We fit out patrol trucks for a pipeline operator, whose crews now lose most of the day to changing drone batteries.
We need a petrol-electric multirotor drone with a stabilised zoom camera, to launch from a deck on the truck.

1. Volume: 60 a year. This is a premium working tool; endurance and repair in the field matter more than price.
2. Endurance: at least 2.5 hours on one filling, with the camera fitted.
3. Payload: 2.5 kg of the customer's instruments in the camera's place, up to 220 mm tall. They fasten with four M4 screws on an 80 x 56 mm rectangle and plug into a keyed 8-pole M12 socket (12 V, 1.5 A, CAN and video).
4. Take-off mass: 22 kg at most, with full fuel and payload.
5. Electrical system: 48 V, rated at 2.5 kW.
6. If the engine stops, at least 3 minutes of powered flight must remain for landing.
7. Launch deck: the rotor tips must stay within a 2.4 m circle.
8. Truck locker: 1 m square and 650 mm high. Propellers may come off for this, but no pipe or electrical connection may be opened.
9. Camera: pan at least 120 degrees each way, and tilt from the horizon to straight down. Keep 70 mm clear beneath it on the ground.
10. One press at the aircraft, or one radio command, must stop the engine and leave every rotor dead.
11. Use is outdoors, up to 35 °C, with occasional light drizzle.
12. Crews must be able to change an arm, the camera or the engine without soldering.
13. The maker is a small precision machine shop. It cannot lay up carbon fibre, and this volume will not pay for hardened moulds or dies.

**Design reasoning**

**What the flight asks for**

I take 14.3 kg dry with the camera. The camera unit is about 0.6 kg of that. With 4.5 litres of fuel (3.3 kg) and 2.5 kg of payload in the camera's place, take-off mass is 14.3 - 0.6 + 3.3 + 2.5 = 19.5 kg.

Four 762 mm rotors sweep 1.82 m². Hovering at 190 N takes 190^1.5 / √(2 x 1.225 x 1.82) = 1.24 kW ideally. With a rotor efficiency of 0.65 and a drive efficiency of 0.85, that is 2.24 kW from the bus.

Two load cases size the structure. Full thrust is 90 N on one arm, about 1.9 times hover. A hard landing at 3 g on two legs puts about 300 N on each.

**Four large rotors**

Hover power rises as rotors shrink. With 610 mm propellers it would be 2.8 kW, over the rating. Six 762 mm rotors would cut ideal power by 18 % at equal mass and might survive a motor failure. But two more arms at about 1.4 kg each, with their roots, bring take-off to 22.3 kg, over the limit, and leave 57 mm between tips inside the 2.4 m circle. I choose four, so a lost rotor means a lost aircraft. Up to 19.5 kg would then fall unbraked, so the operating manual must forbid flight over people. This stays open: the buyer must still be asked whether that rule will do or a parachute must be added.

The rotors stand 700 mm from the centre, so the tips reach 2,162 mm. The engine, tank caps and antennas stand higher than the propellers, and this radius keeps them outside the discs.

**Engine to generator, not engine to rotors**

Shafts from one engine would need a gearbox, variable-pitch hubs and a coupling in every folding joint. A generator needs only wires. Conversion losses are the price.

The engine is a 34 cc two-stroke, 38 x 30 mm, at 11,500 rpm. It needs 2.4 N·m, a mean pressure of 4.4 bar, for 2.9 kW at the crank. At 86 % conversion that gives 2.5 kW. A four-stroke at the same pressure and speed would need twice the capacity.

The generator sits on the crank's taper and also starts the engine. Its 3.3 N·m peak must carry the piston over compression, which a test must show. Two 6S packs of 4 Ah cover peaks and engine failure.

**Cooling an engine that stands in still air**

The discs begin 319 mm from the centre, so the engine gets no direct downwash. Air cooling would need a fan. Instead, coolant runs to two radiators under the front rotors, 156 to 291 mm from the rotor axes. The header sits lower than the water jacket, so the loop must run full and be bled at the top.

**A frame of two plates**

Two 3 mm plates of 7075 aluminium, 48 mm apart, hold the arms in split clamps. The shop cannot lay up carbon plates. The tanks sit in openings fore and aft, their belts trapped between rubber trims. The engine stands above on four rubber mounts, with the boards between the plates.

The arms are 30 x 1 mm tubes of 7075. At the outer root clamp, 90 N x 489 mm = 44 N·m. Over a section modulus of 639 mm³ that is 69 MPa. The legs are 18 x 1 mm tubes, splayed 16.5 degrees in slit sockets.

**Folding without opening a circuit**

With its arms spread and propellers off, the aircraft is about 1,090 mm square, too wide for the locker. Detachable arms would break the power leads and, at the front, the coolant hoses. So each arm folds 90 degrees about an upright pin. Two loose turns of lead inside the stub pay out as it moves, and the hoses pass beneath the hinge.

A captive M5 screw draws the stop faces together. At 4 N·m it pulls about 4 kN (4 / (0.2 x 0.005)). Thrust tries to open the joint with 90 N x 415 mm = 37 N·m. The pull acts 20 mm from the collar's upper edge, so the faces part altogether at 80 N·m. On a ring of 40 and 24 mm, though, the lower edge already lifts at 4 kN x 6.8 mm = 27 N·m, before full thrust. But the screw stands to one side of the tube, and the hinge on the other side must pull as well. So each joint is proof-loaded before delivery: 135 N upward at the motor, 1.5 times full thrust, must not part the stop faces. That asks a pull of 56 N·m / 6.8 mm = 8.2 kN, so a larger screw or collar must be designed before release. Unlocked, bronze washers hold the arm with 3 N·m of friction, and it slips at about 7 N on the motor.

**Motors, throttle and camera drives**

Each rotor takes 477 W of shaft power in hover. At 2,500 to 3,000 rpm that is 1.8 to 1.5 N·m, against 2.4 rated and 4.3 peak. Two 6801 bearings carry the shaft, and a circlip takes the thrust.

The throttle servo acts through equal 12 mm levers, so the butterfly gets its full 0.45 N·m peak. Butterfly friction is still to be measured.

The camera turns on three direct-drive motors. The ball sits 10 mm beside the roll axis to balance its arm and tilt motor. An imbalance of 5 mm on 0.3 kg asks 0.015 N·m, against 0.07 rated for roll and tilt and 0.1 for pan. Four damping balls of 0.8 N/mm carry 0.56 kg, which swings at 12 Hz, well below the rotors' 42 to 50 Hz.

**Processes for sixty aircraft**

- Flat metal parts are laser-cut; laminate plates are routed. Neither needs a mould.
- Clamps, crankcase and engine parts are milled or turned from stock. Crankcase halves are identical, and so are the clamps at root and tip.
- Trays, radiator saddles and mast feet are printed in ASA, the camera ball in resin.
- Tanks are rotationally moulded in HDPE, which needs only a simple low-pressure mould. It parts at the belt, so both ends taper away from it.
- The cylinder bore is nickel and silicon carbide plating, honed to size. That is specialist work, and the shop must have the result measured.

Motor stators and magnets, camera motors, controllers, carburettor, radiators, pump, autopilot, radio and propellers are bought.

**Leads, lines and the stop circuit**

Power leads of 4 mm² run inside the arms from plugs on the power board. The engine board, payload socket, radio and autopilot have fused converters of their own. The carburettor draws from the rear tank, which refills from the front one. Fuel therefore leaves the front first. With the rear still full, the centre of mass moves aft by 1.67 x 163 / 16 = 17 mm, and the rotors must trim it out.

The stop button hangs under the belly, below the rotors. One contact breaks the ignition supply and the other the pack switch's enable loop. Two radio relays do the same, with no processor between. To press the button while the rotors turn, a hand must pass close under the blades. So before release a second, latching button must stand at the edge of the launch deck, outside the tips, and send the radio command. It must work only while the aircraft stands on the deck, since a press during flight would drop it. How it learns that the aircraft stands there has still to be worked out: a false yes could drop the aircraft, and a false no would leave the rotors turning. The model does not have this second button yet. Until it does, the crew stops turning rotors by radio, from outside the tips.

**Assembly and service**

The lower plate is built up first, with legs, boards and leads. Arm stubs and tanks drop in, and the upper plate closes the frame. Arms, camera, hatch, engine, batteries and propellers follow.

An arm unplugs at its fold and the camera at the belly. The engine lifts off after four M6 screws, its plugs and its hoses. On a front arm the radiator is unclamped first, by four M3 screws, and stays on its hoses. The power board comes out only with the engine off.

**Check against the brief**

- 60 a year: the processes need no hard tooling, but the shop's hours for each aircraft have still to be added up. Price: not costed.
- 2.5 hours: to be tested. At an average 16 kg the crank gives about 2.0 kW, or 5.0 kWh. The fuel allows 660 g/kWh.
- 2.5 kg payload: met on four M4 standoffs, at 6 N each when hovering and 18 N in a 3 g landing. The height available is 249 mm, and the socket gives 1.7 A at 12 V.
- 22 kg: met on estimated masses, at 19.5 kg.
- 48 V, 2.5 kW: to be tested. At 35 °C full-load hover takes 2.24 x √(1.225 / 1.146) = 2.32 kW, and the electronics add 0.05 kW. The margin is then only about 5 %, and a dry mass 1 kg above the estimate would use it all. Hot air also takes power from the engine, so its output at 35 °C must be worked out, and its capacity raised if that falls short.
- 3 minutes without the engine: to be tested. 80 % of 178 Wh at 2.37 kW, the hot-day load, gives 3.6 minutes.
- 2.4 m circle: met, 2,162 mm.
- Locker: met, about 880 mm square and 575 mm high with propellers off, arms folded and the frame turned 36 degrees to the locker's walls. Each propeller has four screws and a nut, which makes packing slow. With propellers on, it does not fit.
- Camera: met, 150 degrees of pan each way and 90 of tilt. Clearance is 86 mm level and 79 mm at the worst roll.
- Stop: by radio, met in the circuit and to be tested on the aircraft. By a press at the aircraft, missed while the rotors turn, since the hand must pass close under the blades. The deck's button has still to be worked out.
- 35 °C: to be tested. The exhaust port lies below the water jacket, so its heat must travel up through the cylinder. The port's temperature and the radiators' capacity must be calculated first.
- Drizzle: to be tested. A hatch covers the power board. The engine board and the autopilot's plugs lie under open windows, through which leads rise, so the board must be varnished and the plugs of both packed with silicone grease. Neither is in the model yet.
- No soldering: met. The arms and the camera unplug, and the generator's three phase leads plug into 4 mm bullet sockets on the rectifier. These are rated at 60 A, and each lead carries about 0.82 x 55 = 45 A. The leads are numbered, since two swapped would start the engine backwards.
- No carbon lay-up: met. Carbon propellers are bought.

design.py (build123d, millimetres) builds the pieces and their assembly, and ends with product, the parts list, where each made piece names the folder of its shop programs. Its other words: bodies: what moves as one, the first standing still; joins: how the copies of a body hold; joints: a tree, each at 0 in the pose drawn; holds_by: the pair that keeps a setting, or hand, or load; stops: copies that meet at the end of a range; loops: pins that close a linkage; cables: drawn only; order: each copy with the way it comes from, and how far; show: about six seconds of the product at work; yearly: how many are made in a year; spec: the ratings, loads, sizes and flows of such a product; drives: what moves each axis; tools: tool points with their payload; balances: it walks, flies, swims or balances. Part 1 of 5:

FILE: design.py
"""A petrol-electric quadcopter with a liquid-cooled two-stroke generator, folding arms and a ball camera."""

import math
from collections import defaultdict
from functools import cache

from build123d import *


# ---------------------------------------------------------------- sizes
# Turned profiles are (radius, height) or (radius, height, chamfer), once round the section.
PITCH = {2: 0.4, 2.5: 0.45, 3: 0.5, 4: 0.7, 5: 0.8, 6: 1.0}
CLEAR = {2: 2.4, 2.5: 2.9, 3: 3.4, 4: 4.5, 5: 5.5, 6: 6.6}


def mirrored(x, y, at=(0, 0)):
    return [(at[0] + sx * x, at[1] + sy * y) for sx, sy in ((1, 1), (-1, 1), (-1, -1), (1, -1))]


def polar(radius, angle):
    return radius * math.cos(math.radians(angle)), radius * math.sin(math.radians(angle))


def circle_of(radius, count, start=0):
    return [polar(radius, start + 360 * k / count) for k in range(count)]


def swung(points, angle):
    c, s = polar(1, angle)
    return [(x * c - y * s, x * s + y * c) for x, y in points]


# Frame. Arms 1 and 2 are the front pair; the camera looks toward -y.
ARM_ANGLES = (225, 315, 45, 135)
ROTOR_R, ARM_Z = 700, 321
PLATE_T, CLAMP_SIZE, CLAMP_T, CLAMP_GAP, CLAMP_BOLT = 3, 48, 12, 0.6, 19.5
DECK_LOW, DECK_HIGH = ARM_Z - CLAMP_SIZE / 2, ARM_Z + CLAMP_SIZE / 2  # the plates' inner faces
BELLY, DECK = DECK_LOW - PLATE_T, DECK_HIGH + PLATE_T
ROOT_CLAMPS, TIP_CLAMPS = (135, 205), (-25, 25)
LOBE_R, LOBE_HALF, HOOP_X, HOOP_Y, SIDE_X, SIDE_Y, PLATE_CORNER = 215, 32, 76, 234, 195, 60, 6
CLAMP_HOLES = [p for a in ARM_ANGLES for r in ROOT_CLAMPS for p in swung([(r, CLAMP_BOLT), (r, -CLAMP_BOLT)], a)]
POSTS, POST_D, POST_TAP = mirrored(69, 227) + mirrored(158, 82), 6, 7
POST = [(0, 0), (POST_D / 2, 0, 0.3), (POST_D / 2, CLAMP_SIZE, 0.3), (0, CLAMP_SIZE)]

# Arms and their folding joints
TUBE_D, TUBE_WALL, STUB_START, ARM_END, LEAD_HOLE_R, LEAD_HOLE_D = 30, 1, 125, 740, 638, 18  # the hole passes the controller's plug
FOLD_R, FOLD_SIDE, FOLD_PIN_X, FOLD_PIN_D, FOLD_RANGE = 285, 23.5, 6.1, 5, 90  # the hinge inside the collar
COLLAR_R, SLEEVE_R, SLEEVE_BORE, CABLE_BORE, TUBE_STOP, SLEEVE_PIN_X = 20, 17, 30.1, 24, 4, 34
ROOT_FLANGE, ARM_FLANGE, ROOT_SLEEVE, ARM_SLEEVE = 7, 12, 50, 55
LUG_R, FORK_HALF, TONGUE, TONGUE_LEAD, EAR_R = 6, 15, 15, 0.5, 6.5
STUB_L, ARM_L = FOLD_R - TUBE_STOP - STUB_START, ARM_END - FOLD_R - TUBE_STOP
LOCK_HEAD, LOCK_SHANK, LOCK_THREAD, LOCK_NECK, LOCK_WASHER_T, LOCK_TRAVEL = 18, 24, 9, 3.9, 1.8, 10
LOCK_KEY, LOCK_SOCKET, LOCK_PILOT = 4, 4.5, (4.1, 6)  # run in by the knurl, tightened to 4 N m with a key
LOCK_SCREW = [(0, -LOCK_SHANK), (2.5, -LOCK_SHANK, 0.6), (2.5, LOCK_THREAD - LOCK_SHANK), (LOCK_NECK / 2, LOCK_THREAD - LOCK_SHANK), (LOCK_NECK / 2, -1.5), (2.5, -1.5), (2.5, 0),
              (4.5, 0, 0.3), (4.5, 4), (6, 5.5), (6, LOCK_HEAD, 0.8), (0, LOCK_HEAD)]
LOCK_BUSH_D, LOCK_BUSH_THREAD, LOCK_INSERT = 8, (6.5, 3.5), (1, 11)  # the screw's neck slides in the bush's short thread, which keeps screw and washer on the root knuckle
LOCK_BUSH = [(2.6, 0.2 - ROOT_FLANGE), (LOCK_BUSH_D / 2 + 0.015, 0.2 - ROOT_FLANGE, 0.4), (LOCK_BUSH_D / 2 + 0.015, 0), (5.5, 0), (5.5, LOCK_BUSH_THREAD[0], 0.3), (2.5, LOCK_BUSH_THREAD[0]),
             (2.5, LOCK_BUSH_THREAD[1]), (2.6, LOCK_BUSH_THREAD[1])]
# The fold is a friction hinge. The pin's nut presses a conical washer to 2 kN; a bush that slides in the lower lug passes that on to the tongue and its two
# bronze washers. It holds 3 N m at any angle, with no play, and slips at 7 N on the motor.
FRICTION_WASHER, FORK_PLAY, PRESSURE_BUSH_D, PRESSURE_FLANGE, CONE_WASHER_H = (5.1, 10, 0.5), 0.2, 8, (FORK_HALF + 0.3, FORK_HALF + 1.3), 1.15  # the washer is 1.3 high when free
FORK_IN = TONGUE / 2 + FRICTION_WASHER[2]
PRESSURE_BUSH = [(FOLD_PIN_D / 2, FORK_IN), (PRESSURE_BUSH_D / 2 - 0.015, FORK_IN, 0.3), (PRESSURE_BUSH_D / 2 - 0.015, PRESSURE_FLANGE[0]), (5, PRESSURE_FLANGE[0]), (5, PRESSURE_FLANGE[1]),
                 (FOLD_PIN_D / 2, PRESSURE_FLANGE[1], 0.3)]
HORN_W, HORN_PAD, HORN_TOP = 15, (42, 48), FOLD_PIN_X + FOLD_SIDE - SLEEVE_R  # the folded arm's sleeve lands on the horn, 18 to 24 from the pin
ARM_PLUG, ARM_PLUG_AT = (8, 16, 32), 30  # in the arm's mouth, from which it is drawn when the arm is folded
CLAMP_PIN = (3, 12)  # a spring pin through one clamp of each pair clocks the tube
PLUG_HEAD = 3

# Legs
LEG_ANGLES, LEG_R, LEG_SPLAY, LEG_D, LEG_WALL, LEG_L = (222.6, 317.4, 42.6, 137.4), 167, 16.5, 18, 1, 286
SOCKET_R, SOCKET_FLANGE, SOCKET_L, SOCKET_STOP, SOCKET_PIN_Z = 22, 13, 45, 12, -32
SOCKET_HOLES, SOCKET_SLIT = mirrored(12, 12, (3, 0)), (1, 80, -17)  # slit: width, the saw's diameter, its end
SOCKET = [(9.05, -SOCKET_L, 0.5), (12, -SOCKET_L, 0.5), (12, -SOCKET_FLANGE), (SOCKET_R, -SOCKET_FLANGE, 0.5), (SOCKET_R, 7), (7, 7), (7, -SOCKET_STOP), (9.05, -SOCKET_STOP)]
LEG_HOLES = [p for a in LEG_ANGLES for p in swung([(LEG_R + x, y) for x, y in SOCKET_HOLES], a)]
FOOT_R, FOOT_EDGE, FOOT_L = 12, 6, 26
SOLE = (BELLY - FOOT_EDGE - (FOOT_R - FOOT_EDGE) * math.sin(math.radians(LEG_SPLAY))) / math.cos(math.radians(LEG_SPLAY)) + FOOT_EDGE - SOCKET_STOP - LEG_L

# Lift motors, from the top of the motor plate
TIP_PLATE = (66, 52)
TIP_HOLES, MOTOR_HOLES, PROP_HOLES, ESC_HOLES = mirrored(TIP_CLAMPS[1], CLAMP_BOLT), circle_of(18, 4, 45), circle_of(11.5, 4, 45), [(-12, 0), (12, 0)]
BASE_FLANGE, BEARING_Z, BELL_R, BELL_WEB, BELL_TOP, HUB_TOP, PROP_Z, PROP_HUB, CAP_T = 8, (3, 15), 48, 21.5, 25, 29, 53.5, 7, 2
SEAT_R, JOURNAL_R = 10.51, 6.003  # the 6801 bearings (C3) are bonded in an H7 seat; k5 for the 12 mm bearings of motors and crank
MOTOR_BASE = [(SEAT_R, 0, 0.3), (23, 0, 0.5), (23, BASE_FLANGE, 0.3), (14.01, BASE_FLANGE), (14.01, 20, 0.5), (SEAT_R, 20, 0.3), (SEAT_R, 15), (9.5, 15), (9.5, 8), (SEAT_R, 8)]
MOTOR_BELL = [(5, BELL_WEB, 0.3), (46, BELL_WEB), (46, 4, 0.3), (BELL_R, 4, 0.3), (BELL_R, BELL_TOP, 1), (16, BELL_TOP), (16, HUB_TOP, 0.3), (5, HUB_TOP)]
BELL_WINDOWS = dict(inner=21, outer=41, count=6, spoke=8, corner=4)
MOTOR_SHAFT = [(0, 0.4), (JOURNAL_R, 0.4, 0.3), (JOURNAL_R, 1.9), (5.75, 1.9), (5.75, 3), (JOURNAL_R, 3), (JOURNAL_R, 20), (7.25, 20), (7.25, BELL_WEB), (5.03, BELL_WEB), (5.03, HUB_TOP - 0.5),
               (4.97, HUB_TOP), (4.97, 59, 0.5), (3, 59), (3, 68.5, 0.7), (0, 68.5)]
SHAFT_THREAD = (68.5, 61)
ADAPTER = [(5, HUB_TOP, 0.3), (16, HUB_TOP, 0.5), (16, PROP_Z, 0.5), (5, PROP_Z, 0.3)]
ADAPTER_RECESS, ADAPTER_RECESS_Z, ADAPTER_RECESS_DEPTH = (8, 12, 1.6), 42, 5  # one on each side, between the screws
PROP_ANGLES, PROP_HANDS = (146.5, 38, 130, 98), (1, -1, 1, -1)
# Blade stations: radius, chord, pitch angle, thickness, height of the mid-chord, sweep
BLADE = [(18, 22, 0, 5.4, 3.5, 0), (36, 28, 4, 5.8, 3.2, 0), (58, 42, 17, 6.5, 0.5, -2), (95, 62, 22, 6.5, -2, -5), (145, 69, 16, 6, 0.5, -5), (215, 62, 11.5, 5, 3.5, -3),
         (285, 49, 8.5, 3.8, 5.5, -1), (340, 36, 7, 2.8, 7, 0), (370, 23, 6.5, 2, 8, -1), (381, 8, 6.5, 1.2, 8.3, -3)]
ESC_SIZE, ESC_X = (76, 30, 11), -4

# Radiators
RAD_FROM, RAD_TO, RAD_W, RAD_LOW, RAD_HIGH, RAD_PORT, RAD_BARB_Z, RAD_DRAIN = 409, 542, 92, 259, 288, (411, 22), 242, 512
SADDLES, SADDLE_T, SADDLE_HALF, SADDLE_FOOT, SADDLE_BOLT, SADDLE_FOOT_T, SADDLE_EAR = (443, 521), 14, 24, 49, 42, 8, 13

# Fuel tanks: their belts are squeezed between rubber trims on the plates' edges
TANK_Y, TANK_SIZE, TANK_CORNER, TANK_EDGE, TANK_WALL, TANK_PLAY, TANK_TRIM = 163, (136, 126), 18, 12, 3, 2, 1.5
TANK_ROWS = [(248, -3), (DECK_LOW + 0.3, 0), (DECK_LOW + 4.3, 4), (ARM_Z, 4.4), (DECK_HIGH - 4.3, 4), (DECK_HIGH - 0.3, 0), (403, -1.5)]  # height, growth
TANK_HOOP = (TANK_SIZE[0] + 2 * TANK_PLAY, TANK_SIZE[1] + 2 * TANK_PLAY, TANK_CORNER + TANK_PLAY)
TANKS, TANK_FLOOR, TANK_TOP = [(0, -TANK_Y), (0, TANK_Y)], TANK_ROWS[0][0], TANK_ROWS[-1][0]
NECK_D, NECK_BORE, NECK_PITCH, NECK_TOP, NECK_THREAD, OUTLET_D = 52, 46, 2, 419, 12.8, 10  # M52 x 2
CAP_THREAD, CAP_FLOOR = (-10, -3), 1.65  # the floor squeezes the seal by a sixth
TANK_CAP = [(NECK_D / 2 + 0.5, -13, 0.5), (32, -13, 0.5), (32, 7, 1.5), (0, 7), (0, CAP_FLOOR), (NECK_D / 2 + 0.2, CAP_FLOOR), (NECK_D / 2 + 0.2, CAP_THREAD[1]), (NECK_D / 2, CAP_THREAD[1]),
            (NECK_D / 2, CAP_THREAD[0], 0.3), (NECK_D / 2 + 0.5, CAP_THREAD[0])]
OUTLET_TAILS, STANDPIPE_TOP = (45, 135), 412  # the first tail draws from the floor, the second opens in the neck
CAP_FLUTES, CAP_FLUTE_R, CAP_FLUTE_AT, CAP_SEAL_T = 30, 3, 34.2, 2

# Engine, from the crank's centre
CRANK_Z, BORE, THROW, ROD_L = 417, 38, 15, 54
CASE_HALF, CASE_FOOT, CASE_DECK, CASE_BODY, CASE_T, CASE_BOSS, CASE_BAR = 35, -44, 30, 18, 30, 24, 14
CASE_ROOM_R, CASE_ROOM, MAIN_SEAT, SEAL_D, MOUTH_D, MOUTH_FLOOR, SEAT_LEAD = 26.5, 14.5, 23, 22, 52, 18, 0.5
MAIN_D = 27.985  # M6. The two fits take about 0.014 of the C4 bearings' 0.018 to 0.033 of clearance; retaining compound for 175 C holds them when the hot case lets go
CASE_BORES = [(0, 0), (CASE_ROOM_R, 0), (CASE_ROOM_R, CASE_ROOM), (MAIN_D / 2, CASE_ROOM, SEAT_LEAD), (MAIN_D / 2, MAIN_SEAT), (SEAL_D / 2, MAIN_SEAT), (SEAL_D / 2, CASE_T - SEAT_LEAD),
              (SEAL_D / 2 + SEAT_LEAD, CASE_T), (0, CASE_T)]
CASE_BOLTS, CASE_DOWELS, DOWEL_DEPTH, BOSS_HOLES = [(30.5, 4), (-30.5, 4), (26, -24), (-26, -24)], [(30.5, -10), (-30.5, -10)], 6.5, circle_of(19, 4, 45)
BASE_BOLT, BASE_TAP, FOOT_BOLTS, FOOT_TAP = 23.5, 9.5, (24, 8), 11
WEB_R, WEB_IN, WEB_OUT, WEB_CUT, CRANK_PIN_D, NOSE_END, TAIL_END = 24, 5.5, 14, (10.5, 4, 3), 12, 87, 30  # cut: half width left, floor, corner
SLUG_D, SLUGS = 10, [polar(15.5, a) for a in (220, 270, 320)]  # tungsten slugs: they balance all that turns and 45 % of what slides
WEB_BORES, BORE_LEAD = [(CRANK_PIN_D - 0.04, [(0, THROW)]), (SLUG_D - 0.02, SLUGS)], 0.3  # the halves are pressed up in a jig and trued between centres
CRANK_SHOULDER, TAPER = 14.95, (56, 66)  # 0.1 of end float; the generator sits on a 1:5 taper
TRACK_R, HARD_END = JOURNAL_R - 0.02, 33  # the seal's track is smaller than the bearing's seat, so that the ring passes over it; both are induction-hardened
CRANK_ROOT = [(0, WEB_IN), (WEB_R, WEB_IN, 0.3), (WEB_R, WEB_OUT, 0.3), (8, WEB_OUT), (8, CRANK_SHOULDER), (JOURNAL_R, CRANK_SHOULDER), (JOURNAL_R, MAIN_SEAT), (TRACK_R, MAIN_SEAT + 0.4)]
FRONT_CRANK = CRANK_ROOT + [(TRACK_R, TAPER[0] + 10 * (JOURNAL_R - TRACK_R)), (5, TAPER[1]), (4.99, TAPER[1] + 1), (4.99, NOSE_END, 0.7), (0, NOSE_END)]
REAR_CRANK = CRANK_ROOT + [(TRACK_R, TAIL_END, 0.8), (3, TAIL_END), (3, TAIL_END - 7), (0, TAIL_END - 7)]
MAGNET_Z = (33.5, 36.5)  # in non-magnetic steel, clear of the crank, and 1 from the sensor's face; the engine board learns its angle at top dead centre
MAGNET_HOLDER = [(0, TAIL_END - 5), (3.015, TAIL_END - 5, 0.4), (3.015, TAIL_END), (5, TAIL_END), (5, MAGNET_Z[1], 0.3), (3.05, MAGNET_Z[1]), (3.05, MAGNET_Z[0]), (0, MAGNET_Z[0])]
KEY_Z, KEY_L, KEY_W, KEY_FLOOR, NOSE_THREAD = 65, 10, 3, 3.2, (NOSE_END, 73)
KEYWAY_TO = KEY_FLOOR + KEY_W + 0.2
CRANK_PIN = [(0, -WEB_OUT), (CRANK_PIN_D / 2, -WEB_OUT, 0.5), (CRANK_PIN_D / 2, WEB_OUT, 0.5), (0, WEB_OUT)]
ROD_T, BIG_END, SMALL_END, ROD_SHANK, ROD_FLUTE = 10, (21, 16), (15, 11.004), 8, (5, 13, 44, 4, 0.5)  # flute: width, from, to, depth, corner
THRUST_T = 0.4  # a hard washer each side of the big end leaves it 0.2 of side play
OIL_D, BIG_END_OIL = 2.5, (210, 330)  # oil holes, away from the firing load
PISTON_R, CROWN, SKIRT, PIN_D, PIN_HALF, PISTON_SLOT = 18.95, 14, -17, 8, 15, (25, 11, 10)
PISTON_POCKET, SKIRT_CUT = (16, 13, 7, 3.2), (22, 9, 4)  # radius, the bosses' width, top, corner; width, height, corner
LAND_R, PEG_D, PEG_L, PEG_R, PEG_Z = 18.83, 1, 4, 14.3, 10.25  # the peg keeps the ring's gap on the wall between the transfer ports
# The piston tapers toward its hot crown: 0.10 of clearance at the skirt's end, 0.26 under the ring, 0.34 at the top land.
PISTON = [(17, SKIRT, 0.3), (PISTON_R, SKIRT, 0.3), (18.92, 0), (18.87, 9.5), (17.3, 9.5), (17.3, 11), (LAND_R, 11), (LAND_R, CROWN, 0.3), (0, CROWN), (0, -7), (17, -7)]
PIN_R = PIN_D / 2 - 0.0015  # h5, as the inner race of the KBK cage: 0.007 of play in the rod's eye, 0.003 or more in the piston
PISTON_PIN = [(2.5, -PIN_HALF), (PIN_R, -PIN_HALF, 0.3), (PIN_R, PIN_HALF, 0.3), (2.5, PIN_HALF)]
CLIP_GROOVE = (8.4, 15.1, 0.9)  # DIN 472, 8 mm: diameter, start, width
GASKET_T, BLOCK_HALF, BLOCK_TOP, BLOCK_FLANGE, NOTCH_R = 0.5, 28.5, 66, 36.5, 4.25
BLOCK_LOW, BORE_TOP, CHAMBER_TOP, PLUG_SEAT, HEAD_TOP, JACKET_TOP, JACKET_R = CASE_DECK + GASKET_T, 83.8, 89.8, 99.3, 112, 118, 32  # spark plug M10 x 1, reach 9.5
CAP_GRIP_D, CAP_SKIRT, CAP_BOOT = 16, 2.5, 12  # the plug cap's split steel shell springs over the corners of the plug's hexagon, down in the well
PLATING, HONING, PORT_EDGE = 0.06, 0.02, 0.4  # the bore's nickel with silicon carbide as it is left, what the hone takes off it, and the chamfer where the ring crosses a port
BORE_R = BORE / 2 + PLATING
BARREL_GROOVE = (26.85, 68, 70)  # for the jacket's lower O-ring: radius, from, to
# Barrel and head are one piece, so no joint lies between the combustion chamber and the coolant.
CYLINDER = [(BORE_R, 27, 1), (25.95, 27, 0.5), (25.95, BLOCK_LOW), (39, BLOCK_LOW), (39, BLOCK_TOP), (28, BLOCK_TOP), (28, BARREL_GROOVE[1]), BARREL_GROOVE[:2], BARREL_GROOVE[::2],
            (28, BARREL_GROOVE[2]), (28, 72, 0.5), (22, 72), (22, 91, 1.5), (18.5, 91), (18.5, HEAD_TOP - 1.15), (16.5, HEAD_TOP - 1.15), (16.5, HEAD_TOP), (10, HEAD_TOP, 0.3), (10, PLUG_SEAT),
            (5, PLUG_SEAT), (5, CHAMBER_TOP), (9, CHAMBER_TOP), (13, BORE_TOP), (BORE_R, BORE_TOP)]
# Loop scavenging: the two transfer flutes flank the exhaust and aim away from it; their streams meet at the far wall and rise to the plug.
TRANSFER_AIM, TRANSFER_ANGLE, TRANSFER_W, TRANSFER_R, TRANSFER_CORNER, TRANSFER_TOP = 10, 118, 16, 24.9, 4.2, 59.5
EXHAUST_Z, EXHAUST_PORT, EXHAUST_DEPTH, EXHAUST_BOLT, EXHAUST_TAP = 58.5, (22, 11, 3.5), 14, 15, 11
INTAKE_Z, INTAKE_PORT, INTAKE_DEPTH, INTAKE_BOLTS, INTAKE_TAP = 46, (19, 17, 3.2), 8, [(15, 5), (-15, -5)], 8  # a reed valve feeds the crankcase through the rear flute
PULSE_AT, PULSE_D, PULSE_DEPTH = (4, -11.5), 2, 6  # crankcase pressure works the carburettor's fuel pump
JACKET_HOLES, JACKET_COLLAR = circle_of(13.25, 3, 90), 33.5
JACKET = [(28.05, 66.3, 0.8), (JACKET_R, 66.3, 0.5), (JACKET_R, 91), (JACKET_R - 0.8, 91), (JACKET_R - 0.8, 93), (JACKET_R, 93), (JACKET_R, 101), (JACKET_R - 0.8, 101), (JACKET_R - 0.8, 103),
          (JACKET_COLLAR, 103, 0.5), (JACKET_COLLAR, JACKET_TOP, 2), (10.25, JACKET_TOP, 0.3), (10.25, HEAD_TOP), (28.05, HEAD_TOP)]
SIDE_PORTS, TOP_PORTS, TOP_PORT_R, PORT_D = [(222, 78), (325, 78), (268, 84)], (215, 150, 45), 23.3, 8  # M8 x 1; the third side port takes the sensor, the third on top the bleed plug
NECK_SIZE, NECK_T, BOX, BOX_Z, BOX_L, BOX_WALL, BOX_END, BAFFLE_T = (38, 15), 8, (40, 60, 4), 60, 48, 1, 1.5, 1
PIPE_D, PIPE_L, PIPE_RISE, BOX_SLEEVE_D, BOX_SLEEVE_WALL, BAFFLE_HOLES = 16, 22, 40, 7, 1.2, mirrored(10, 20) + [(0, 14), (0, -14)]
BAFFLE_HOLE_D, SPACER_SIZE, SPACER_T, REED_T, REED_CAGE, CARB_L, CARB_SIZE, CARB_BORE = 8, (38, 30, 5), 11, 2, (16, 14, 12), 30, (38, 28), 16
CARB_LIFT = GASKET_T + SPACER_T + REED_T
CARB_Y = BLOCK_HALF + CARB_LIFT
THROTTLE_Y, LEVER_X, LEVER_L, LINK_L, LINK_T, THROTTLE_SWING = CARB_Y + CARB_L / 2, -22, 12, 42, 1.5, 37.5
SERVO_Z, SERVO_EARS, BRACKET_X, BRACKET_T, BRACKET_W, BRACKET_TOP, BRACKET_FOOT = INTAKE_Z - LINK_L, (8.5, -19.5), -9, 5, 20, 17, 26
BRACKET_HOLES, SERVO_WINDOW = mirrored(4, 6, (9, 0)), (12.6, 23.6, 1.6)
CARRIER = [(7, 28.6), (10.95, 28.6, 0.3), (10.95, CASE_T), (CASE_BOSS, CASE_T, 0.3), (CASE_BOSS, 34, 0.3), (16, 34), (16, 44), (15.03, 44), (15.03, 64, 0.5), (12, 64, 0.3), (12, 50), (7, 50)]
GEN_R, GEN_BORE, GEN_FACE, GEN_WEB, GEN_RIM = 53, 50.5, 75, 69, 73.5
GEN_IRON_D, GEN_IRON_END = 98.5, 65  # the ring's bore is smaller behind the magnets, whose flux it carries
GEN_RING = [(GEN_IRON_D / 2, 43, 0.3), (GEN_R, 43, 0.5), (GEN_R, GEN_RIM, 0.3), (GEN_BORE, GEN_RIM, 0.3), (GEN_BORE, GEN_IRON_END), (GEN_IRON_D / 2, GEN_IRON_END, 0.3)]
GEN_HUB = [(JOURNAL_R, TAPER[0]), (11, TAPER[0], 0.5), (11, GEN_WEB), (GEN_BORE + 0.045, GEN_WEB, 0.4), (GEN_BORE + 0.045, GEN_RIM), (GEN_R, GEN_RIM), (GEN_R, GEN_FACE, 0.5), (5, GEN_FACE, 0.3), (5, TAPER[1])]
GEN_WINDOWS = dict(inner=23, outer=45, count=9, spoke=8, corner=3.5)
SENSOR_COVER = [(8, CASE_T), (CASE_BOSS, CASE_T, 0.3), (CASE_BOSS, 33, 0.3), (12, 33), (12, 42, 0.5), (PORT_D / 2, 42), (PORT_D / 2, MAGNET_Z[1] + 1), (8, MAGNET_Z[1] + 1)]
MOUNTS, MOUNT_H, CRADLE_T, CRADLE_SIZE = mirrored(60, 68), 20, 5, (144, 160)

# Coolant header on the pump. The loop runs full: it is filled at the header, topped up at the jacket's bleed plug, and the pump is run until no air comes.
# Its 250 ml grow by 11 when hot; that goes through the header's valve into the recovery bottle, and is drawn back as it cools.
BOTTLE_AT, BOTTLE, BOTTLE_WALL, BOTTLE_TAIL_Z, BOTTLE_MARKS = (-101, 61), (40, 28, 48), 1.5, 24, (20, 32)  # 35 ml; the marks are for cold and hot
PUMP_AT, PUMP_HOLES, PUMP_TOP, SIGHT_D, SIGHT_L, SIGHT_END, SEAL_GAP = (-167, -16), circle_of(16, 3, 0), 52, 24, 27, 8.5, 0.8  # the 1 mm seals are squeezed to 0.8
SIGHT_RELIEF = (8.85, 3)  # both ends are screwed in, M20 x 1.5
SIGHT = [(6, -SIGHT_END), (10, -SIGHT_END, 1), (10, -SIGHT_RELIEF[1]), (SIGHT_RELIEF[0], -SIGHT_RELIEF[1]), (SIGHT_RELIEF[0], 0), (SIGHT_D / 2, 0)]
SIGHT += [(r, SIGHT_L - z, *edge) for r, z, *edge in SIGHT[::-1]]
HEADER_Z, HEADER_H, HEADER_THREAD, HEADER_FOOT = DECK + PUMP_TOP + SIGHT_L + 2 * SEAL_GAP, 34, (31, 17.5), 9
HEADER_PORTS, BLEED_D = [(60, 13), (140, 13)], 1.5  # the bleed hose, whose orifice passes a twentieth of the flow, and the relief valve
HEADER = [(10, 0), (13.5, 0, 0.3), (13.5, 20), (16, 24), (16, HEADER_H, 0.5), (10.3, HEADER_H, 0.3), (10.3, HEADER_THREAD[0]), (10, HEADER_THREAD[0]), (10, HEADER_THREAD[1]),
          (9.25, HEADER_THREAD[1]), (9.25, HEADER_FOOT), (10, HEADER_FOOT)]
FILLER = [(0, -13), (10, -13, 1), (10, -3), (8.85, -3), (8.85, 0), (20, 0, 0.5), (20, 8, 1), (0, 8)]  # M20 x 1.5
FILLER_FLUTES, FILLER_FLUTE_R, FILLER_FLUTE_AT = 12, 3, 21.5

# Antennas
ANTENNA_AT, ANTENNA_Z, ANTENNA_D, ANTENNA_H, MAST_D, MAST_SLOPE, MAST_L = (265, 110), 474, 25, 60, 8, 39, 164
HOLDER_DROP, MAST_GRIP, MAST_WALL = 9, 18, 1.5
MAST_RUN, MAST_RISE = polar(MAST_L, MAST_SLOPE)
MAST_X, MAST_Z = ANTENNA_AT[0] - MAST_RUN, ANTENNA_Z - HOLDER_DROP - MAST_RISE
MAST_BOLTS, MAST_FOOT = [(-4, -9), (-4, 9)], (22, 28, 9)
AERIAL_AT = (-81, -156)

# Electrics
POWER_BOARD, POWER_CORNER, POWER_HOLES = (112, 112), 26, mirrored(21, 49) + [(49, 0), (-49, 0)]  # the cut corners face the arms
ENGINE_BOARD, ENGINE_BOARD_AT, ENGINE_BOARD_HOLES, BOARD_T, BOARD_LIFT = (56, 84), (-94, 0), mirrored(23, 37), 1.6, 10
XT60_PITCH, XT60_H, XT60_MOUTH, TERMINAL_PITCH, TERMINAL_H, JST_H = 7.2, 8.4, 12.35, 16, 10, 6  # a lying XT60PW socket: its mouth is so far ahead of the middle of its pads
ESC_SOCKET_R = (POWER_BOARD[0] - POWER_CORNER) / math.sqrt(2)
ESC_SIGNALS = [(54, side * 13.5) for side in (-1, 1, -1, 1)]  # along and beside each arm
POWER_SOCKETS = {"rectifier": (38, 0, 90), "packs": (0, -48.5, 0), "pack tap": (-29, -22, 90), "engine board": (-48, 14, 90), "radio": (-48, -14, 90), "autopilot": (50, 14.5, 90), "reserve": (50, -14, 90), "gimbal": (27, -22, 90),
                 **{f"motor {k}": (*polar(ESC_SOCKET_R - XT60_MOUTH, a), a - 90) for k, a in enumerate(ARM_ANGLES, 1)},
                 **{f"signal {k}": (*swung([at], a)[0], a) for k, (a, at) in enumerate(zip(ARM_ANGLES, ESC_SIGNALS), 1)}}  # x, y, turn
ENGINE_SOCKETS = {"supply": (21, -2, 90), "autopilot": (21, 22.5, 90), "kill": (-21, 20, 90), "pump": (-21, -8, 90), "ignition": (-21, -23.5, 90), "crank": (-3, 35, 0), "servo": (10, 35, 0),
                  "coolant": (10, -35, 0), "rectifier": (-8, -35, 0)}
STOP_AT, STOP_D, STOP_TRAVEL, STOP_DEPTH = (113, -61), 16, 4, 22  # the stop button hangs under the belly, where a hand reaches it below the rotors
PAYLOAD_AT, PAYLOAD_D, PAYLOAD_TURN, PAYLOAD_OUTLET = (34, -70), 12, 305, (14, 18)  # the belly's M12 socket; its angled plug's outlet: reach, drop
PILOT_AT, PILOT_SIZE, PAD_T = (95, 0), (44, 94, 22), 4
GNSS_AT, RADIO_AT, RECTIFIER_AT, IGNITION_AT, SWITCH_AT, BOX_HOLES = (0, 80), (-156, 48), (130, 12), (140, -50), (-10, -79), [(-15, 0), (15, 0)]
BATTERY_X, BATTERY_SIZE, STRAP_Y, STRAP_W, STRAP_T = 155, (43, 138, 40), 40, 20, 1.2
TRAY_FLOOR, TRAY_END, TRAY_H, TRAY_BACK, TRAY_LEAD, PACK_PLUG, PACK_PLUG_Z = 2, 8, 12, (3, 50), (6, 3), (13, 44, 26), 20  # lead-in: length, flare
TRAY_HOLES = mirrored(12, (BATTERY_SIZE[1] + TRAY_END) / 2 + 0.3)
GROMMET_HOLE, BUSH_T, CLIP_T, CLIP_REACH, HOSE_D, LINE_D = 12, 2.2, 1, 12, 11, 5
FUEL_RISER, FUEL_CLIPS, VENT_AT, HOSE_CLIPS, CLIP_POST = (-40, 88), [(62, -30), (62, 30)], (-60, -20), [(55, -74), (-55, -74)], POSTS[6]
STRAP_SLOTS = mirrored(BATTERY_X - 22.5, STRAP_Y) + mirrored(BATTERY_X + 22.5, STRAP_Y)

# Gimbal, from the crossing of its axes
GIMBAL_AT, BALL_R, BALL_WALL, BALL_FLAT, BALL_SEAM, BALL_MOUTH, WINDOW_D, WINDOW_Y = (0, -20, 138), 52, 2.2, 34, 32, 37.5, 33, 47
BALL_OFF = 10  # the ball sits beside the roll axis and balances the roll arm and tilt motor
GIMBAL_POSTS, GIMBAL_DROP, DAMPERS, DAMPER_H = mirrored(40, 28), 45, mirrored(22, 22), 15
DAMPER_D, DAMPER_HOLE = 17, 8  # 0.56 kg on four balls of 0.8 N/mm sags 1.7 and swings at 12 Hz, under a third of the rotors' hovering speed; drawn as loaded
GIMBAL_HOLES, GIMBAL_MOTOR_D, PAN_MOTOR_L, GIMBAL_MOTOR_L, GIMBAL_BORE = circle_of(10, 3, 90), 35, 42, 15, 8
GIMBAL_PLATE_Z = BELLY - GIMBAL_DROP - PLATE_T
FLOAT_Z = GIMBAL_PLATE_Z + PLATE_T + DAMPER_H
YOKE_W, YOKE_T, PAN_ARM_Z, ROLL_ARM_Y, TILT_X, CHANNEL = 26, 8, 63, 55, 36, (3.5, 10.5)
ROLL_RANGE, STOP_R, STOP_PLATE_T, STOP_PIN, TILT_STOP_D = 85, 21, 2, (3, 24), 6
TILT_STOPS = [(side * 22, -(YOKE_W + TILT_STOP_D) / 2) for side in (-1, 1)]  # each meets the roll arm after a quarter turn
PAN_ARM_Y, PAN_HUB_H = ROLL_ARM_Y + YOKE_T + STOP_PLATE_T + GIMBAL_MOTOR_L, FLOAT_Z - PAN_MOTOR_L - GIMBAL_AT[2] - PAN_ARM_Z - YOKE_T
PAN_HUB = [(GIMBAL_BORE / 2, 0), (17, 0, 1), (17, PAN_HUB_H, 0.5), (GIMBAL_BORE / 2, PAN_HUB_H)]
PAN_YOKE, ROLL_YOKE = (PAN_ARM_Y, PAN_ARM_Z, 30), (TILT_X - BALL_OFF, ROLL_ARM_Y, 9)  # inner faces and the cut across the elbow
CAMERA_HALF, CAMERA_HOLES = 15, [(24, 11), (24, -11)]

UP, DOWN = (Align.CENTER, Align.CENTER, Align.MIN), (Align.CENTER, Align.CENTER, Align.MAX)


# ---------------------------------------------------------------- features
def chamfered(profile):
    """A turned profile's corner points, with its chamfers."""
    points = []
    for k, (r, z, *edge) in enumerate(profile):
        if not edge:
            points.append((r, z))
            continue
        for other in (profile[k - 1], profile[(k + 1) % len(profile)]):
            share = edge[0] / math.hypot(other[0] - r, other[1] - z)
            points.append((r + (other[0] - r) * share, z + (other[1] - z) * share))
    return points


def turn(profile, plane=Plane.XY, mode=Mode.ADD):
    """Revolves a profile about the plane's normal."""
    with BuildSketch(Plane(plane.origin, plane.x_dir, -plane.y_dir)) as section:
        Polygon(*chamfered(profile), align=None)
    revolve(section.sketch, Axis(plane.origin, plane.z_dir), mode=mode)


def rod(d, length, plane=Plane.XY, at=((0, 0),), mode=Mode.ADD):
    """Cylinders that stand on a plane; a negative length goes into it."""
    with Locations(*[plane * Pos(*p) for p in at]):
        Cylinder(d / 2, abs(length), align=UP if length > 0 else DOWN, mode=mode)


def drill(d, depth, plane, at=((0, 0),)):
    rod(d, -depth, plane, at, Mode.SUBTRACT)


def lead_in(d, size, plane, at=((0, 0),)):
    """Chamfers the mouths of holes in a plane."""
    with Locations(*[plane * Pos(*p) for p in at]):
        Cone(d / 2 - size, d / 2 + size, 2 * size, align=DOWN, mode=Mode.SUBTRACT)


def tap(d, depth, plane, at=((0, 0),)):
    """Blind tapped holes: the thread, and the core drilled on for three pitches."""
    drill(d, depth, plane, at)
    drill(round(d - PITCH[d], 2), depth + 3 * PITCH[d], plane, at)


def level(z):
    return Plane.XY.offset(z)


def under(z):
    """The plane at height z, looking down; x stays, y is mirrored."""
    return Plane((0, 0, z), (1, 0, 0), (0, 0, -1))


def radial(angle, radius, z):
    """A plane on the side of a round piece, looking outward."""
    return Plane((*polar(radius, angle), z), (0, 0, 1), (*polar(1, angle), 0))


def holes(d, at):
    with Locations(*at):
        Circle(d / 2, mode=Mode.SUBTRACT)


def spoke_windows(inner, outer, count, spoke, corner):
    with BuildSketch() as windows:
        Circle(outer)
        Circle(inner, mode=Mode.SUBTRACT)
        with PolarLocations(outer / 2 + 1, count):
            Rectangle(outer, spoke, mode=Mode.SUBTRACT)
        fillet(windows.vertices(), corner)
    return windows.sketch


def turned(profile):
    with BuildPart() as piece:
        turn(profile)
    return piece.part


def tube(d, wall, length):
    rod(d, length)
    rod(d - 2 * wall, length, mode=Mode.SUBTRACT)


def moved(points, at):
    return [(x + at[0], y + at[1]) for x, y in points]


# ---------------------------------------------------------------- frame
def centre_outline(aerial):
    lobe = swung([(LOBE_R - 35, -LOBE_HALF), (LOBE_R, -LOBE_HALF), (LOBE_R, LOBE_HALF)], 45)
    quarter = [(SIDE_X, SIDE_Y), *lobe, (HOOP_X, HOOP_X + LOBE_HALF * math.sqrt(2)), (HOOP_X, HOOP_Y)]
    half = quarter + [(-x, y) for x, y in quarter[::-1]]
    with BuildSketch() as outline:
        Polygon(*half, *[(-x, -y) for x, y in half], align=None)
        if aerial:
            with Locations(AERIAL_AT):
                Rectangle(18, 28)
        fillet(outline.vertices(), PLATE_CORNER)
        with Locations(*TANKS):
            RectangleRounded(*TANK_HOOP, mode=Mode.SUBTRACT)
        holes(CLEAR[4], CLAMP_HOLES)
        holes(CLEAR[3], POSTS)
    return outline.sketch


MAST_FEET = [(sx * (MAST_X + x), ANTENNA_AT[1] + y) for sx in (1, -1) for x, y in MAST_BOLTS]
LOWER_M3 = POWER_HOLES + moved(ENGINE_BOARD_HOLES, ENGINE_BOARD_AT) + moved(BOX_HOLES, GNSS_AT) + moved(BOX_HOLES, SWITCH_AT) + moved(TRAY_HOLES, (BATTERY_X, 0)) + moved(TRAY_HOLES, (-BATTERY_X, 0))
UPPER_M3 = moved(PUMP_HOLES, PUMP_AT) + MAST_FEET + [p for at in (RADIO_AT, RECTIFIER_AT, IGNITION_AT, BOTTLE_AT) for p in moved(BOX_HOLES, at)]
MAST_LEADS = [(sx * (MAST_X - 3), ANTENNA_AT[1]) for sx in (1, -1)]
PLUG_WINDOW, LEAD_WINDOWS, WINDOW_CORNER = (108, 108), [(ENGINE_BOARD_AT, (52, 80)), ((71, 0), (20, 70))], 8  # every socket and terminal of the two boards lies under a window
HATCH, HATCH_T, HATCH_HOLES = (114, 128, 16), 1, mirrored(30, 59)


@cache
def make_lower_plate():
    with BuildPart() as plate:
        with BuildSketch():
            add(centre_outline(aerial=True))
            holes(CLEAR[4], LEG_HOLES + moved(GIMBAL_POSTS, GIMBAL_AT) + HOSE_CLIPS + FUEL_CLIPS)
            holes(CLEAR[3], LOWER_M3)
            holes(CLEAR[6], [AERIAL_AT, VENT_AT])
            with Locations(*STRAP_SLOTS):
                SlotOverall(STRAP_W + 4, 3.6, rotation=90, mode=Mode.SUBTRACT)
            holes(GROMMET_HOLE, [FUEL_RISER])
            holes(PAYLOAD_D + 0.3, [PAYLOAD_AT])
            holes(STOP_D + 0.3, [STOP_AT])
        extrude(amount=PLATE_T)
    return plate.part


@cache
def make_upper_plate():
    with BuildPart() as plate:
        with BuildSketch():
            add(centre_outline(aerial=False))
            holes(CLEAR[6], MOUNTS)
            holes(CLEAR[3], UPPER_M3)
            holes(GIMBAL_BORE, MAST_LEADS)  # for the same cable bushes as in the gimbal
            holes(GROMMET_HOLE, [FUEL_RISER])
            holes(3, HATCH_HOLES)
            for at, size in [((0, 0), PLUG_WINDOW), *LEAD_WINDOWS]:  # for plugs and leads
                with Locations(at):
                    RectangleRounded(*size, WINDOW_CORNER, mode=Mode.SUBTRACT)
        extrude(amount=PLATE_T)
    return plate.part


@cache
def make_hatch():
    with BuildPart() as hatch:  # keeps drips from the power board
        with BuildSketch():
            RectangleRounded(*HATCH)
            holes(CLEAR[3], HATCH_HOLES)
        extrude(amount=HATCH_T)
    return hatch.part


CLAMP_BACK = Plane((0, CLAMP_SIZE / 2, 0), (1, 0, 0), (0, 1, 0))


def clamp_half(hole, pinned=False):
    """Half of a tube clamp: the tube lies along z, the back is at +y."""
    with BuildPart() as clamp:
        with BuildSketch() as face:
            with Locations((0, CLAMP_GAP / 2)):
                Rectangle(CLAMP_SIZE, (CLAMP_SIZE - CLAMP_GAP) / 2, align=(Align.CENTER, Align.MIN))
            chamfer(face.vertices().group_by(Axis.Y)[-1], 0.5)
            Circle(TUBE_D / 2, mode=Mode.SUBTRACT)
        extrude(amount=CLAMP_T / 2, both=True)
        drill(hole, CLAMP_SIZE, CLAMP_BACK, [(-CLAMP_BOLT, 0), (CLAMP_BOLT, 0)])
        if pinned:
            drill(*CLAMP_PIN, CLAMP_BACK)
    return clamp.part


@cache
def make_plain_clamp():
    return clamp_half(CLEAR[4])


@cache
def make_tapped_clamp():
    return clamp_half(4, pinned=True)


@cache
def make_frame_post():
    with BuildPart() as post:
        turn(POST)
        tap(3, POST_TAP, level(CLAMP_SIZE))
        tap(3, POST_TAP, under(0))
    return post.part


SOCKET_FACE = Plane((0, 0, 0), (polar(1, LEG_SPLAY)[0], 0, -polar(1, LEG_SPLAY)[1]), (polar(1, LEG_SPLAY)[1], 0, polar(1, LEG_SPLAY)[0]))


@cache
def make_leg_socket():
    slit, saw, end = SOCKET_SLIT
    with BuildPart() as socket:
        turn(SOCKET)
        rod(saw, slit, Plane.XZ.offset(-slit / 2), [(0, end - saw / 2)], Mode.SUBTRACT)  # the cross bolt draws it shut on the leg
        split(bisect_by=SOCKET_FACE, keep=Keep.BOTTOM)
        drill(4, 20, SOCKET_FACE, SOCKET_HOLES)
        drill(CLEAR[3], 30, radial(90, 15, SOCKET_PIN_Z))
    return socket.part


@cache
def make_leg():
    with BuildPart() as leg:
        tube(LEG_D, LEG_WALL, -LEG_L)
        drill(CLEAR[3], 30, radial(90, 15, SOCKET_PIN_Z + SOCKET_STOP))
    return leg.part


@cache
def make_foot():
    with BuildPart() as foot:
        with Locations((0, 0, -SOLE)):
            Cylinder(FOOT_R, FOOT_L, align=UP)
        fillet(foot.edges().sort_by(Axis.Z)[0], FOOT_EDGE)
        chamfer(foot.edges().sort_by(Axis.Z)[-1], 6, 2, reference=foot.faces().filter_by(GeomType.CYLINDER)[0])
        rod(LEG_D - 0.6, FOOT_L, mode=Mode.SUBTRACT)
    return foot.part


# ---------------------------------------------------------------- arms
STUB_PIN_FACE, ARM_PIN_FACE = radial(0, TUBE_D / 2, ROOT_CLAMPS[0] - STUB_START), radial(180, TUBE_D / 2, ROTOR_R + TIP_CLAMPS[1] - FOLD_R - TUBE_STOP)


@cache
def make_arm_stub():
    with BuildPart() as stub:
        tube(TUBE_D, TUBE_WALL, STUB_L)
        drill(3.2, 3, radial(90, TUBE_D / 2, STUB_L + TUBE_STOP - SLEEVE_PIN_X))
        drill(CLAMP_PIN[0] + 0.1, 3, STUB_PIN_FACE)
    return stub.part


@cache
def make_arm_tube():
    with BuildPart() as arm:
        tube(TUBE_D, TUBE_WALL, ARM_L)
        drill(3.2, 3, radial(90, TUBE_D / 2, SLEEVE_PIN_X - TUBE_STOP))
        drill(LEAD_HOLE_D, 5, radial(0, TUBE_D / 2, LEAD_HOLE_R - FOLD_R - TUBE_STOP))
        drill(CLAMP_PIN[0] + 0.1, 3, ARM_PIN_FACE)
    return arm.part


# In both knuckles z runs outward along the arm from the stop face, y toward the hinge, and x down.
ROOT_SLEEVE_PROFILE = [(SLEEVE_BORE / 2, -ROOT_SLEEVE, 0.4), (SLEEVE_R, -ROOT_SLEEVE, 0.8), (SLEEVE_R, 0), (CABLE_BORE / 2, 0), (CABLE_BORE / 2, -TUBE_STOP), (SLEEVE_BORE / 2, -TUBE_STOP)]
ARM_SLEEVE_PROFILE = [(SLEEVE_BORE / 2, ARM_SLEEVE, 0.4), (SLEEVE_R, ARM_SLEEVE, 0.8), (SLEEVE_R, ARM_FLANGE), (SLEEVE_BORE / 2, ARM_FLANGE)]
LOWER_LUG = Plane.YZ.offset(FORK_HALF)


def collar_outline(lug_half):
    with BuildSketch() as collar:
        Circle(COLLAR_R)
        if lug_half < FORK_HALF:
            with Locations((0, FOLD_SIDE - LUG_R - 0.5)):
                Rectangle(2 * COLLAR_R, COLLAR_R, align=(Align.CENTER, Align.MIN), mode=Mode.SUBTRACT)
        Rectangle(2 * lug_half, FOLD_SIDE + LUG_R, align=(Align.CENTER, Align.MIN))
        with Locations((0, -FOLD_SIDE / 2)):
            SlotCenterToCenter(FOLD_SIDE, 2 * EAR_R, rotation=90)
        fillet([v for v in collar.vertices() if abs(abs(v.X) - EAR_R) < 0.01 and -FOLD_SIDE + 1 < v.Y < 0 or abs(abs(v.X) - FORK_HALF) < 0.01 and 0 < v.Y < FOLD_SIDE], 3)
    return collar.sketch

@cache
def make_root_knuckle():
    with BuildPart() as knuckle:
        with BuildSketch() as flange:
            add(collar_outline(FORK_HALF))
            Rectangle(HORN_W, HORN_PAD[1], align=(Align.CENTER, Align.MIN))
            horn = flange.vertices().filter_by_position(Axis.X, -HORN_W / 2 - 0.1, HORN_W / 2 + 0.1).group_by(Axis.Y)
            fillet(horn[-2], 3)
            fillet(flange.vertices().group_by(Axis.Y)[-1], 2)
        extrude(amount=-ROOT_FLANGE)
        turn(ROOT_SLEEVE_PROFILE)
        with BuildSketch(Plane.YZ):
            with Locations((FOLD_SIDE, FOLD_PIN_X)):
                Circle(LUG_R)
                Rectangle(2 * LUG_R, FOLD_PIN_X, align=(Align.CENTER, Align.MAX))
                Circle(FOLD_PIN_D / 2, mode=Mode.SUBTRACT)
        extrude(amount=FORK_HALF, both=True)
        with Locations((FORK_PLAY / 2, 0, 0)):
            Box(2 * FORK_IN + FORK_PLAY, 4 * FOLD_SIDE, 3 * LUG_R, align=UP, mode=Mode.SUBTRACT)
        drill(PRESSURE_BUSH_D, FORK_HALF, LOWER_LUG, [(FOLD_SIDE, FOLD_PIN_X)])
        with BuildSketch():
            with Locations((0, sum(HORN_PAD) / 2)):
                RectangleRounded(HORN_W, HORN_PAD[1] - HORN_PAD[0], 2)
        extrude(amount=HORN_TOP)
        drill(SLEEVE_BORE, ROOT_SLEEVE, level(-TUBE_STOP))
        drill(CABLE_BORE, ROOT_FLANGE, level(0))
        drill(LOCK_BUSH_D, ROOT_FLANGE, level(0), [(0, -FOLD_SIDE)])
        drill(3, 3, radial(90, SLEEVE_R, -SLEEVE_PIN_X))
    return knuckle.part


@cache
def make_arm_knuckle():
    with BuildPart() as knuckle:
        extrude(collar_outline(TONGUE / 2), ARM_FLANGE)
        heel = [e for e in knuckle.edges().filter_by(Axis.X) if e.center().Y > FOLD_SIDE and e.center().Z < 1]
        fillet(heel, LUG_R)
        cheeks = [f for f in knuckle.faces().filter_by(Axis.X) if f.center().Y > COLLAR_R]
        chamfer([e for f in cheeks for e in f.edges() if e.center().Y > COLLAR_R and e.center().Z < ARM_FLANGE - 1], TONGUE_LEAD)
        turn(ARM_SLEEVE_PROFILE)
        rod(SLEEVE_BORE, ARM_FLANGE - TUBE_STOP, level(TUBE_STOP), mode=Mode.SUBTRACT)
        rod(CABLE_BORE, ARM_FLANGE, mode=Mode.SUBTRACT)
        drill(LOCK_BUSH_D, ARM_FLANGE, level(ARM_FLANGE), [(0, -FOLD_SIDE)])  # M8 x 1, for a steel thread insert
        drill(FOLD_PIN_D, 2 * FORK_HALF, LOWER_LUG, [(FOLD_SIDE, FOLD_PIN_X)])
        drill(3, 3, radial(90, SLEEVE_R, SLEEVE_PIN_X))
    return knuckle.part


@cache
def make_lock_screw():
    with BuildPart() as screw:
        turn(LOCK_SCREW)
        drill(*LOCK_PILOT, level(LOCK_HEAD))
        hex_socket(LOCK_KEY, LOCK_HEAD, LOCK_SOCKET)
    return screw.part


@cache
def make_lock_bush():
    return turned(LOCK_BUSH)


@cache
def make_pressure_bush():
    return turned(PRESSURE_BUSH)


@cache
def make_cone_washer():
    rise = CONE_WASHER_H - 1
    return turned([(2.15, rise), (4.5, 0), (4.5, 1), (2.15, CONE_WASHER_H)])


@cache
def make_arm_plug():
    with BuildPart() as pair:  # plug and socket, mated
        with BuildSketch():
            RectangleRounded(*ARM_PLUG[:2], 1.5)
        extrude(amount=ARM_PLUG[2])
    return pair.part


@cache
def make_plug_sleeve():
    with BuildPart() as sleeve:  # keeps the plug from rattling in the tube
        with BuildSketch(level(4)):
            Circle(TUBE_D / 2 - TUBE_WALL + 0.3)
            RectangleRounded(ARM_PLUG[0] - 0.4, ARM_PLUG[1] - 0.4, 1.5, mode=Mode.SUBTRACT)
        extrude(amount=ARM_PLUG[2] - 8)
    return sleeve.part


@cache
def make_tube_plug():
    return turned([(0, 0), (17, 0, 0.8), (17, PLUG_HEAD), (13.85, PLUG_HEAD), (13.85, 15, 0.8), (11.8, 15), (11.8, PLUG_HEAD), (0, PLUG_HEAD)])


@cache
def make_motor_plate():
    with BuildPart() as plate:
        with BuildSketch():
            RectangleRounded(*TIP_PLATE, 6)
            holes(CLEAR[4], TIP_HOLES + MOTOR_HOLES)
            holes(20, [(0, 0)])
        extrude(amount=PLATE_T)
    return plate.part


@cache
def make_controller_plate():
    with BuildPart() as plate:
        with BuildSketch():
            RectangleRounded(*TIP_PLATE, 6)
            holes(CLEAR[4], TIP_HOLES)
            holes(CLEAR[3], ESC_HOLES)
        extrude(amount=PLATE_T)
    return plate.part


@cache
def make_speed_controller():
    length, width, height = ESC_SIZE
    with BuildPart() as case:
        with Locations((ESC_X, 0, 0)):
            Box(length, width, height, align=DOWN)
        chamfer(case.edges().filter_by(Axis.Z), 2)
        with Locations(*[(ESC_X, y, -height) for y in range(-10, 11, 5)]):
            Box(length, 2, 3, mode=Mode.SUBTRACT)  # cooling ribs
        drill(3, 6, level(0), ESC_HOLES)
        for side in (Plane.XZ.offset(width / 2), Plane.XZ.offset(-width / 2).reverse()):
            drill(3, 1, side, [(ESC_X + x, -height / 2 * side.y_dir.Z) for x in (-22, 22)])
    return case.part


# ---------------------------------------------------------------- lift motors
@cache
def make_motor_base():
    with BuildPart() as base:
        turn(MOTOR_BASE)  # seats for two 6801 bearings
        drill(4, BASE_FLANGE, level(BASE_FLANGE), MOTOR_HOLES)
    return base.part


@cache
def make_motor_bell():
    with BuildPart() as bell:
        turn(MOTOR_BELL)
        extrude(level(BELL_WEB) * spoke_windows(**BELL_WINDOWS), BELL_TOP - BELL_WEB, mode=Mode.SUBTRACT)
        drill(3, HUB_TOP - BELL_WEB, level(HUB_TOP), PROP_HOLES)
    return bell.part


@cache
def make_motor_shaft():
    return turned(MOTOR_SHAFT)  # groove for a DIN 471 circlip, 12 mm


ADAPTER_FACES = [radial(angle, ADAPTER[1][0], ADAPTER_RECESS_Z) for angle in (90, 270)]


@cache
def make_propeller_adapter():
    with BuildPart() as adapter:
        turn(ADAPTER)
        for face in ADAPTER_FACES:
            with BuildSketch(face):
                RectangleRounded(*ADAPTER_RECESS)
            extrude(amount=-ADAPTER_RECESS_DEPTH, mode=Mode.SUBTRACT)
        drill(CLEAR[3], PROP_Z - HUB_TOP, level(PROP_Z), PROP_HOLES)
    return adapter.part


@cache
def make_propeller_cap():
    with BuildPart() as cap:
        with BuildSketch():
            Circle(16)
            holes(CLEAR[3], PROP_HOLES)
            holes(CLEAR[6], [(0, 0)])
        extrude(amount=CAP_T)
    return cap.part


def stator(bore, d, low, high, slots, coil_from, coil_w, overhang):
    """A wound stator: its hub, a coil on each tooth and the tooth's shoe."""
    coil_to = d / 2 - 2
    with BuildPart() as wound:
        rod(2 * coil_from + 2, high - low, level(low))
        with BuildSketch(Plane.YZ.offset(coil_from), mode=Mode.PRIVATE) as turns:
            with Locations((0, (low + high) / 2)):
                RectangleRounded(coil_w, high - low + 2 * overhang, 0.4 * coil_w)
        coil = extrude(turns.sketch, coil_to - coil_from - 0.5, mode=Mode.PRIVATE)
        with PolarLocations(0, slots):
            add(coil)
        with BuildSketch(level(low)):
            Circle(d / 2)
            Circle(coil_to - 1, mode=Mode.SUBTRACT)
            with PolarLocations(d / 2, slots, 180 / slots):
                Rectangle(8, 2, mode=Mode.SUBTRACT)
        extrude(amount=high - low)
        drill(bore, high - low, level(high))
    return wound.part


def magnet_ring(d, bore, low, high, poles):
    with BuildPart() as ring:
        with BuildSketch(level(low)):
            Circle(d / 2)
            Circle(bore / 2, mode=Mode.SUBTRACT)
            with PolarLocations(bore / 2, poles):
                Rectangle(4, 1.5, mode=Mode.SUBTRACT)  # gaps between the magnets
        extrude(amount=high - low)
    return ring.part


@cache
def make_motor_stator():
    return stator(28, 84, BASE_FLANGE, 18, 24, 28, 6.6, 2.5)


@cache
def make_motor_magnets():
    return magnet_ring(91.9, 85, 7, BELL_WEB, 28)


def aerofoil(radius, chord, angle, thickness, height, sweep, hand):
    camber = 0.04 * chord * min(angle / 7, 1)
    stations = [(k / 6) ** 2 for k in range(7)]
    half = [thickness * 1.3 * math.sqrt(s) * (1 - s) + 0.25 * s for s in stations]
    mean = [camber * (4 * s * (1 - s) - 0.7) for s in stations]
    loop = [(s, m + h) for s, m, h in zip(stations, mean, half)][::-1] + [(s, m - h) for s, m, h in zip(stations, mean, half)][1:]
    points = [(radius, hand * (y + sweep), z + height) for y, z in swung([((0.5 - s) * chord, z) for s, z in loop], angle)]
    return Wire([Edge.make_spline(points, parameters=list(range(len(points)))), Edge.make_line(points[-1], points[0])])


def propeller(hand):
    blade = Solid.make_loft([aerofoil(*row, hand) for row in BLADE])
    with BuildPart() as prop:
        with BuildSketch():
            RectangleRounded(42, 34, 8)
        extrude(amount=PROP_HUB)
        add(blade)
        add(blade.rotate(Axis.Z, 180))
        drill(10, PROP_HUB, level(PROP_HUB))
        drill(CLEAR[3], PROP_HUB, level(PROP_HUB), PROP_HOLES)
    return prop.part


@cache
def make_propeller_ccw():
    return propeller(1)


@cache
def make_propeller_cw():
    return propeller(-1)


# ---------------------------------------------------------------- cooling
def barb(plane, hose=HOSE_D, length=14):
    """A hose tail that stands on a plane, with a screwed collar that grips the hose."""
    r, collar, tooth = {HOSE_D: (4, 6.5, 0.5), LINE_D: (1.8, 3.5, 0.3)}[hose]  # for hose 7 x 11 and fuel line 3 x 5
    root = length - 14
    turn([(0, 0), (r - tooth, 0), (r - tooth, length - 10), (r, length - 10), (r - tooth, length - 5), (r, length - 5), (r - 1.4 * tooth, length), (0, length)], plane)
    turn([(0, root), (collar, root, 2 * tooth), (collar, length, tooth), (hose / 2, length), (hose / 2, root + 3), (0, root + 3)], plane)


RAD_HOLES = [(r, y) for r in SADDLES for y in (-SADDLE_BOLT, SADDLE_BOLT)]
RAD_PORT_FACES = [Plane((RAD_PORT[0], side * RAD_PORT[1], RAD_BARB_Z), (0, 0, 1), (-1, 0, 0)) for side in (-1, 1)]


@cache
def make_radiator():
    tank, core = 18, 468
    with BuildPart() as radiator:
        with Locations((RAD_FROM + tank / 2, 0, RAD_LOW + 2), (RAD_TO - tank / 2 + 2, 0, RAD_LOW + 2)):
            Box(tank, RAD_W - 4, RAD_HIGH - RAD_LOW - 4, align=UP)
        fillet(radiator.edges(), 4)
        with Locations(((RAD_FROM + RAD_TO) / 2 + 2, 0, RAD_LOW)):
            Box(RAD_TO - RAD_FROM - 2 * tank + 14, RAD_W, RAD_HIGH - RAD_LOW, align=UP)
        with Locations((core, 0, RAD_LOW)), GridLocations(1, 9.5, 1, 8):
            Box(74, 7, RAD_HIGH - RAD_LOW, align=UP, mode=Mode.SUBTRACT)  # air passes between the flat tubes
        with Locations((core, 0, RAD_LOW + 4)), GridLocations(10.5, 1, 6, 1):
            Box(1, RAD_W - 8, RAD_HIGH - RAD_LOW - 8, align=UP)
        for side in (1, -1):
            rod(5.5, 1.6, Plane((0, side * RAD_W / 2, (RAD_LOW + RAD_HIGH) / 2), (1, 0, 0), (0, side, 0)), [(r, z) for r in SADDLES for z in (-6, 6)])  # rivets of the side plates
        rod(11, -3, level(RAD_LOW), [(RAD_DRAIN, 0)])  # the drain plug
        rod(8, DECK_LOW - RAD_HIGH, level(RAD_HIGH), RAD_HOLES)
        drill(3, 8, level(DECK_LOW), RAD_HOLES)
        for face in RAD_PORT_FACES:
            with Locations(face.origin + (7, 0, -8)):
                Box(14, 14, RAD_LOW - RAD_BARB_Z + 14, align=UP)
            drill(PORT_D, 6, face)
    return radiator.part
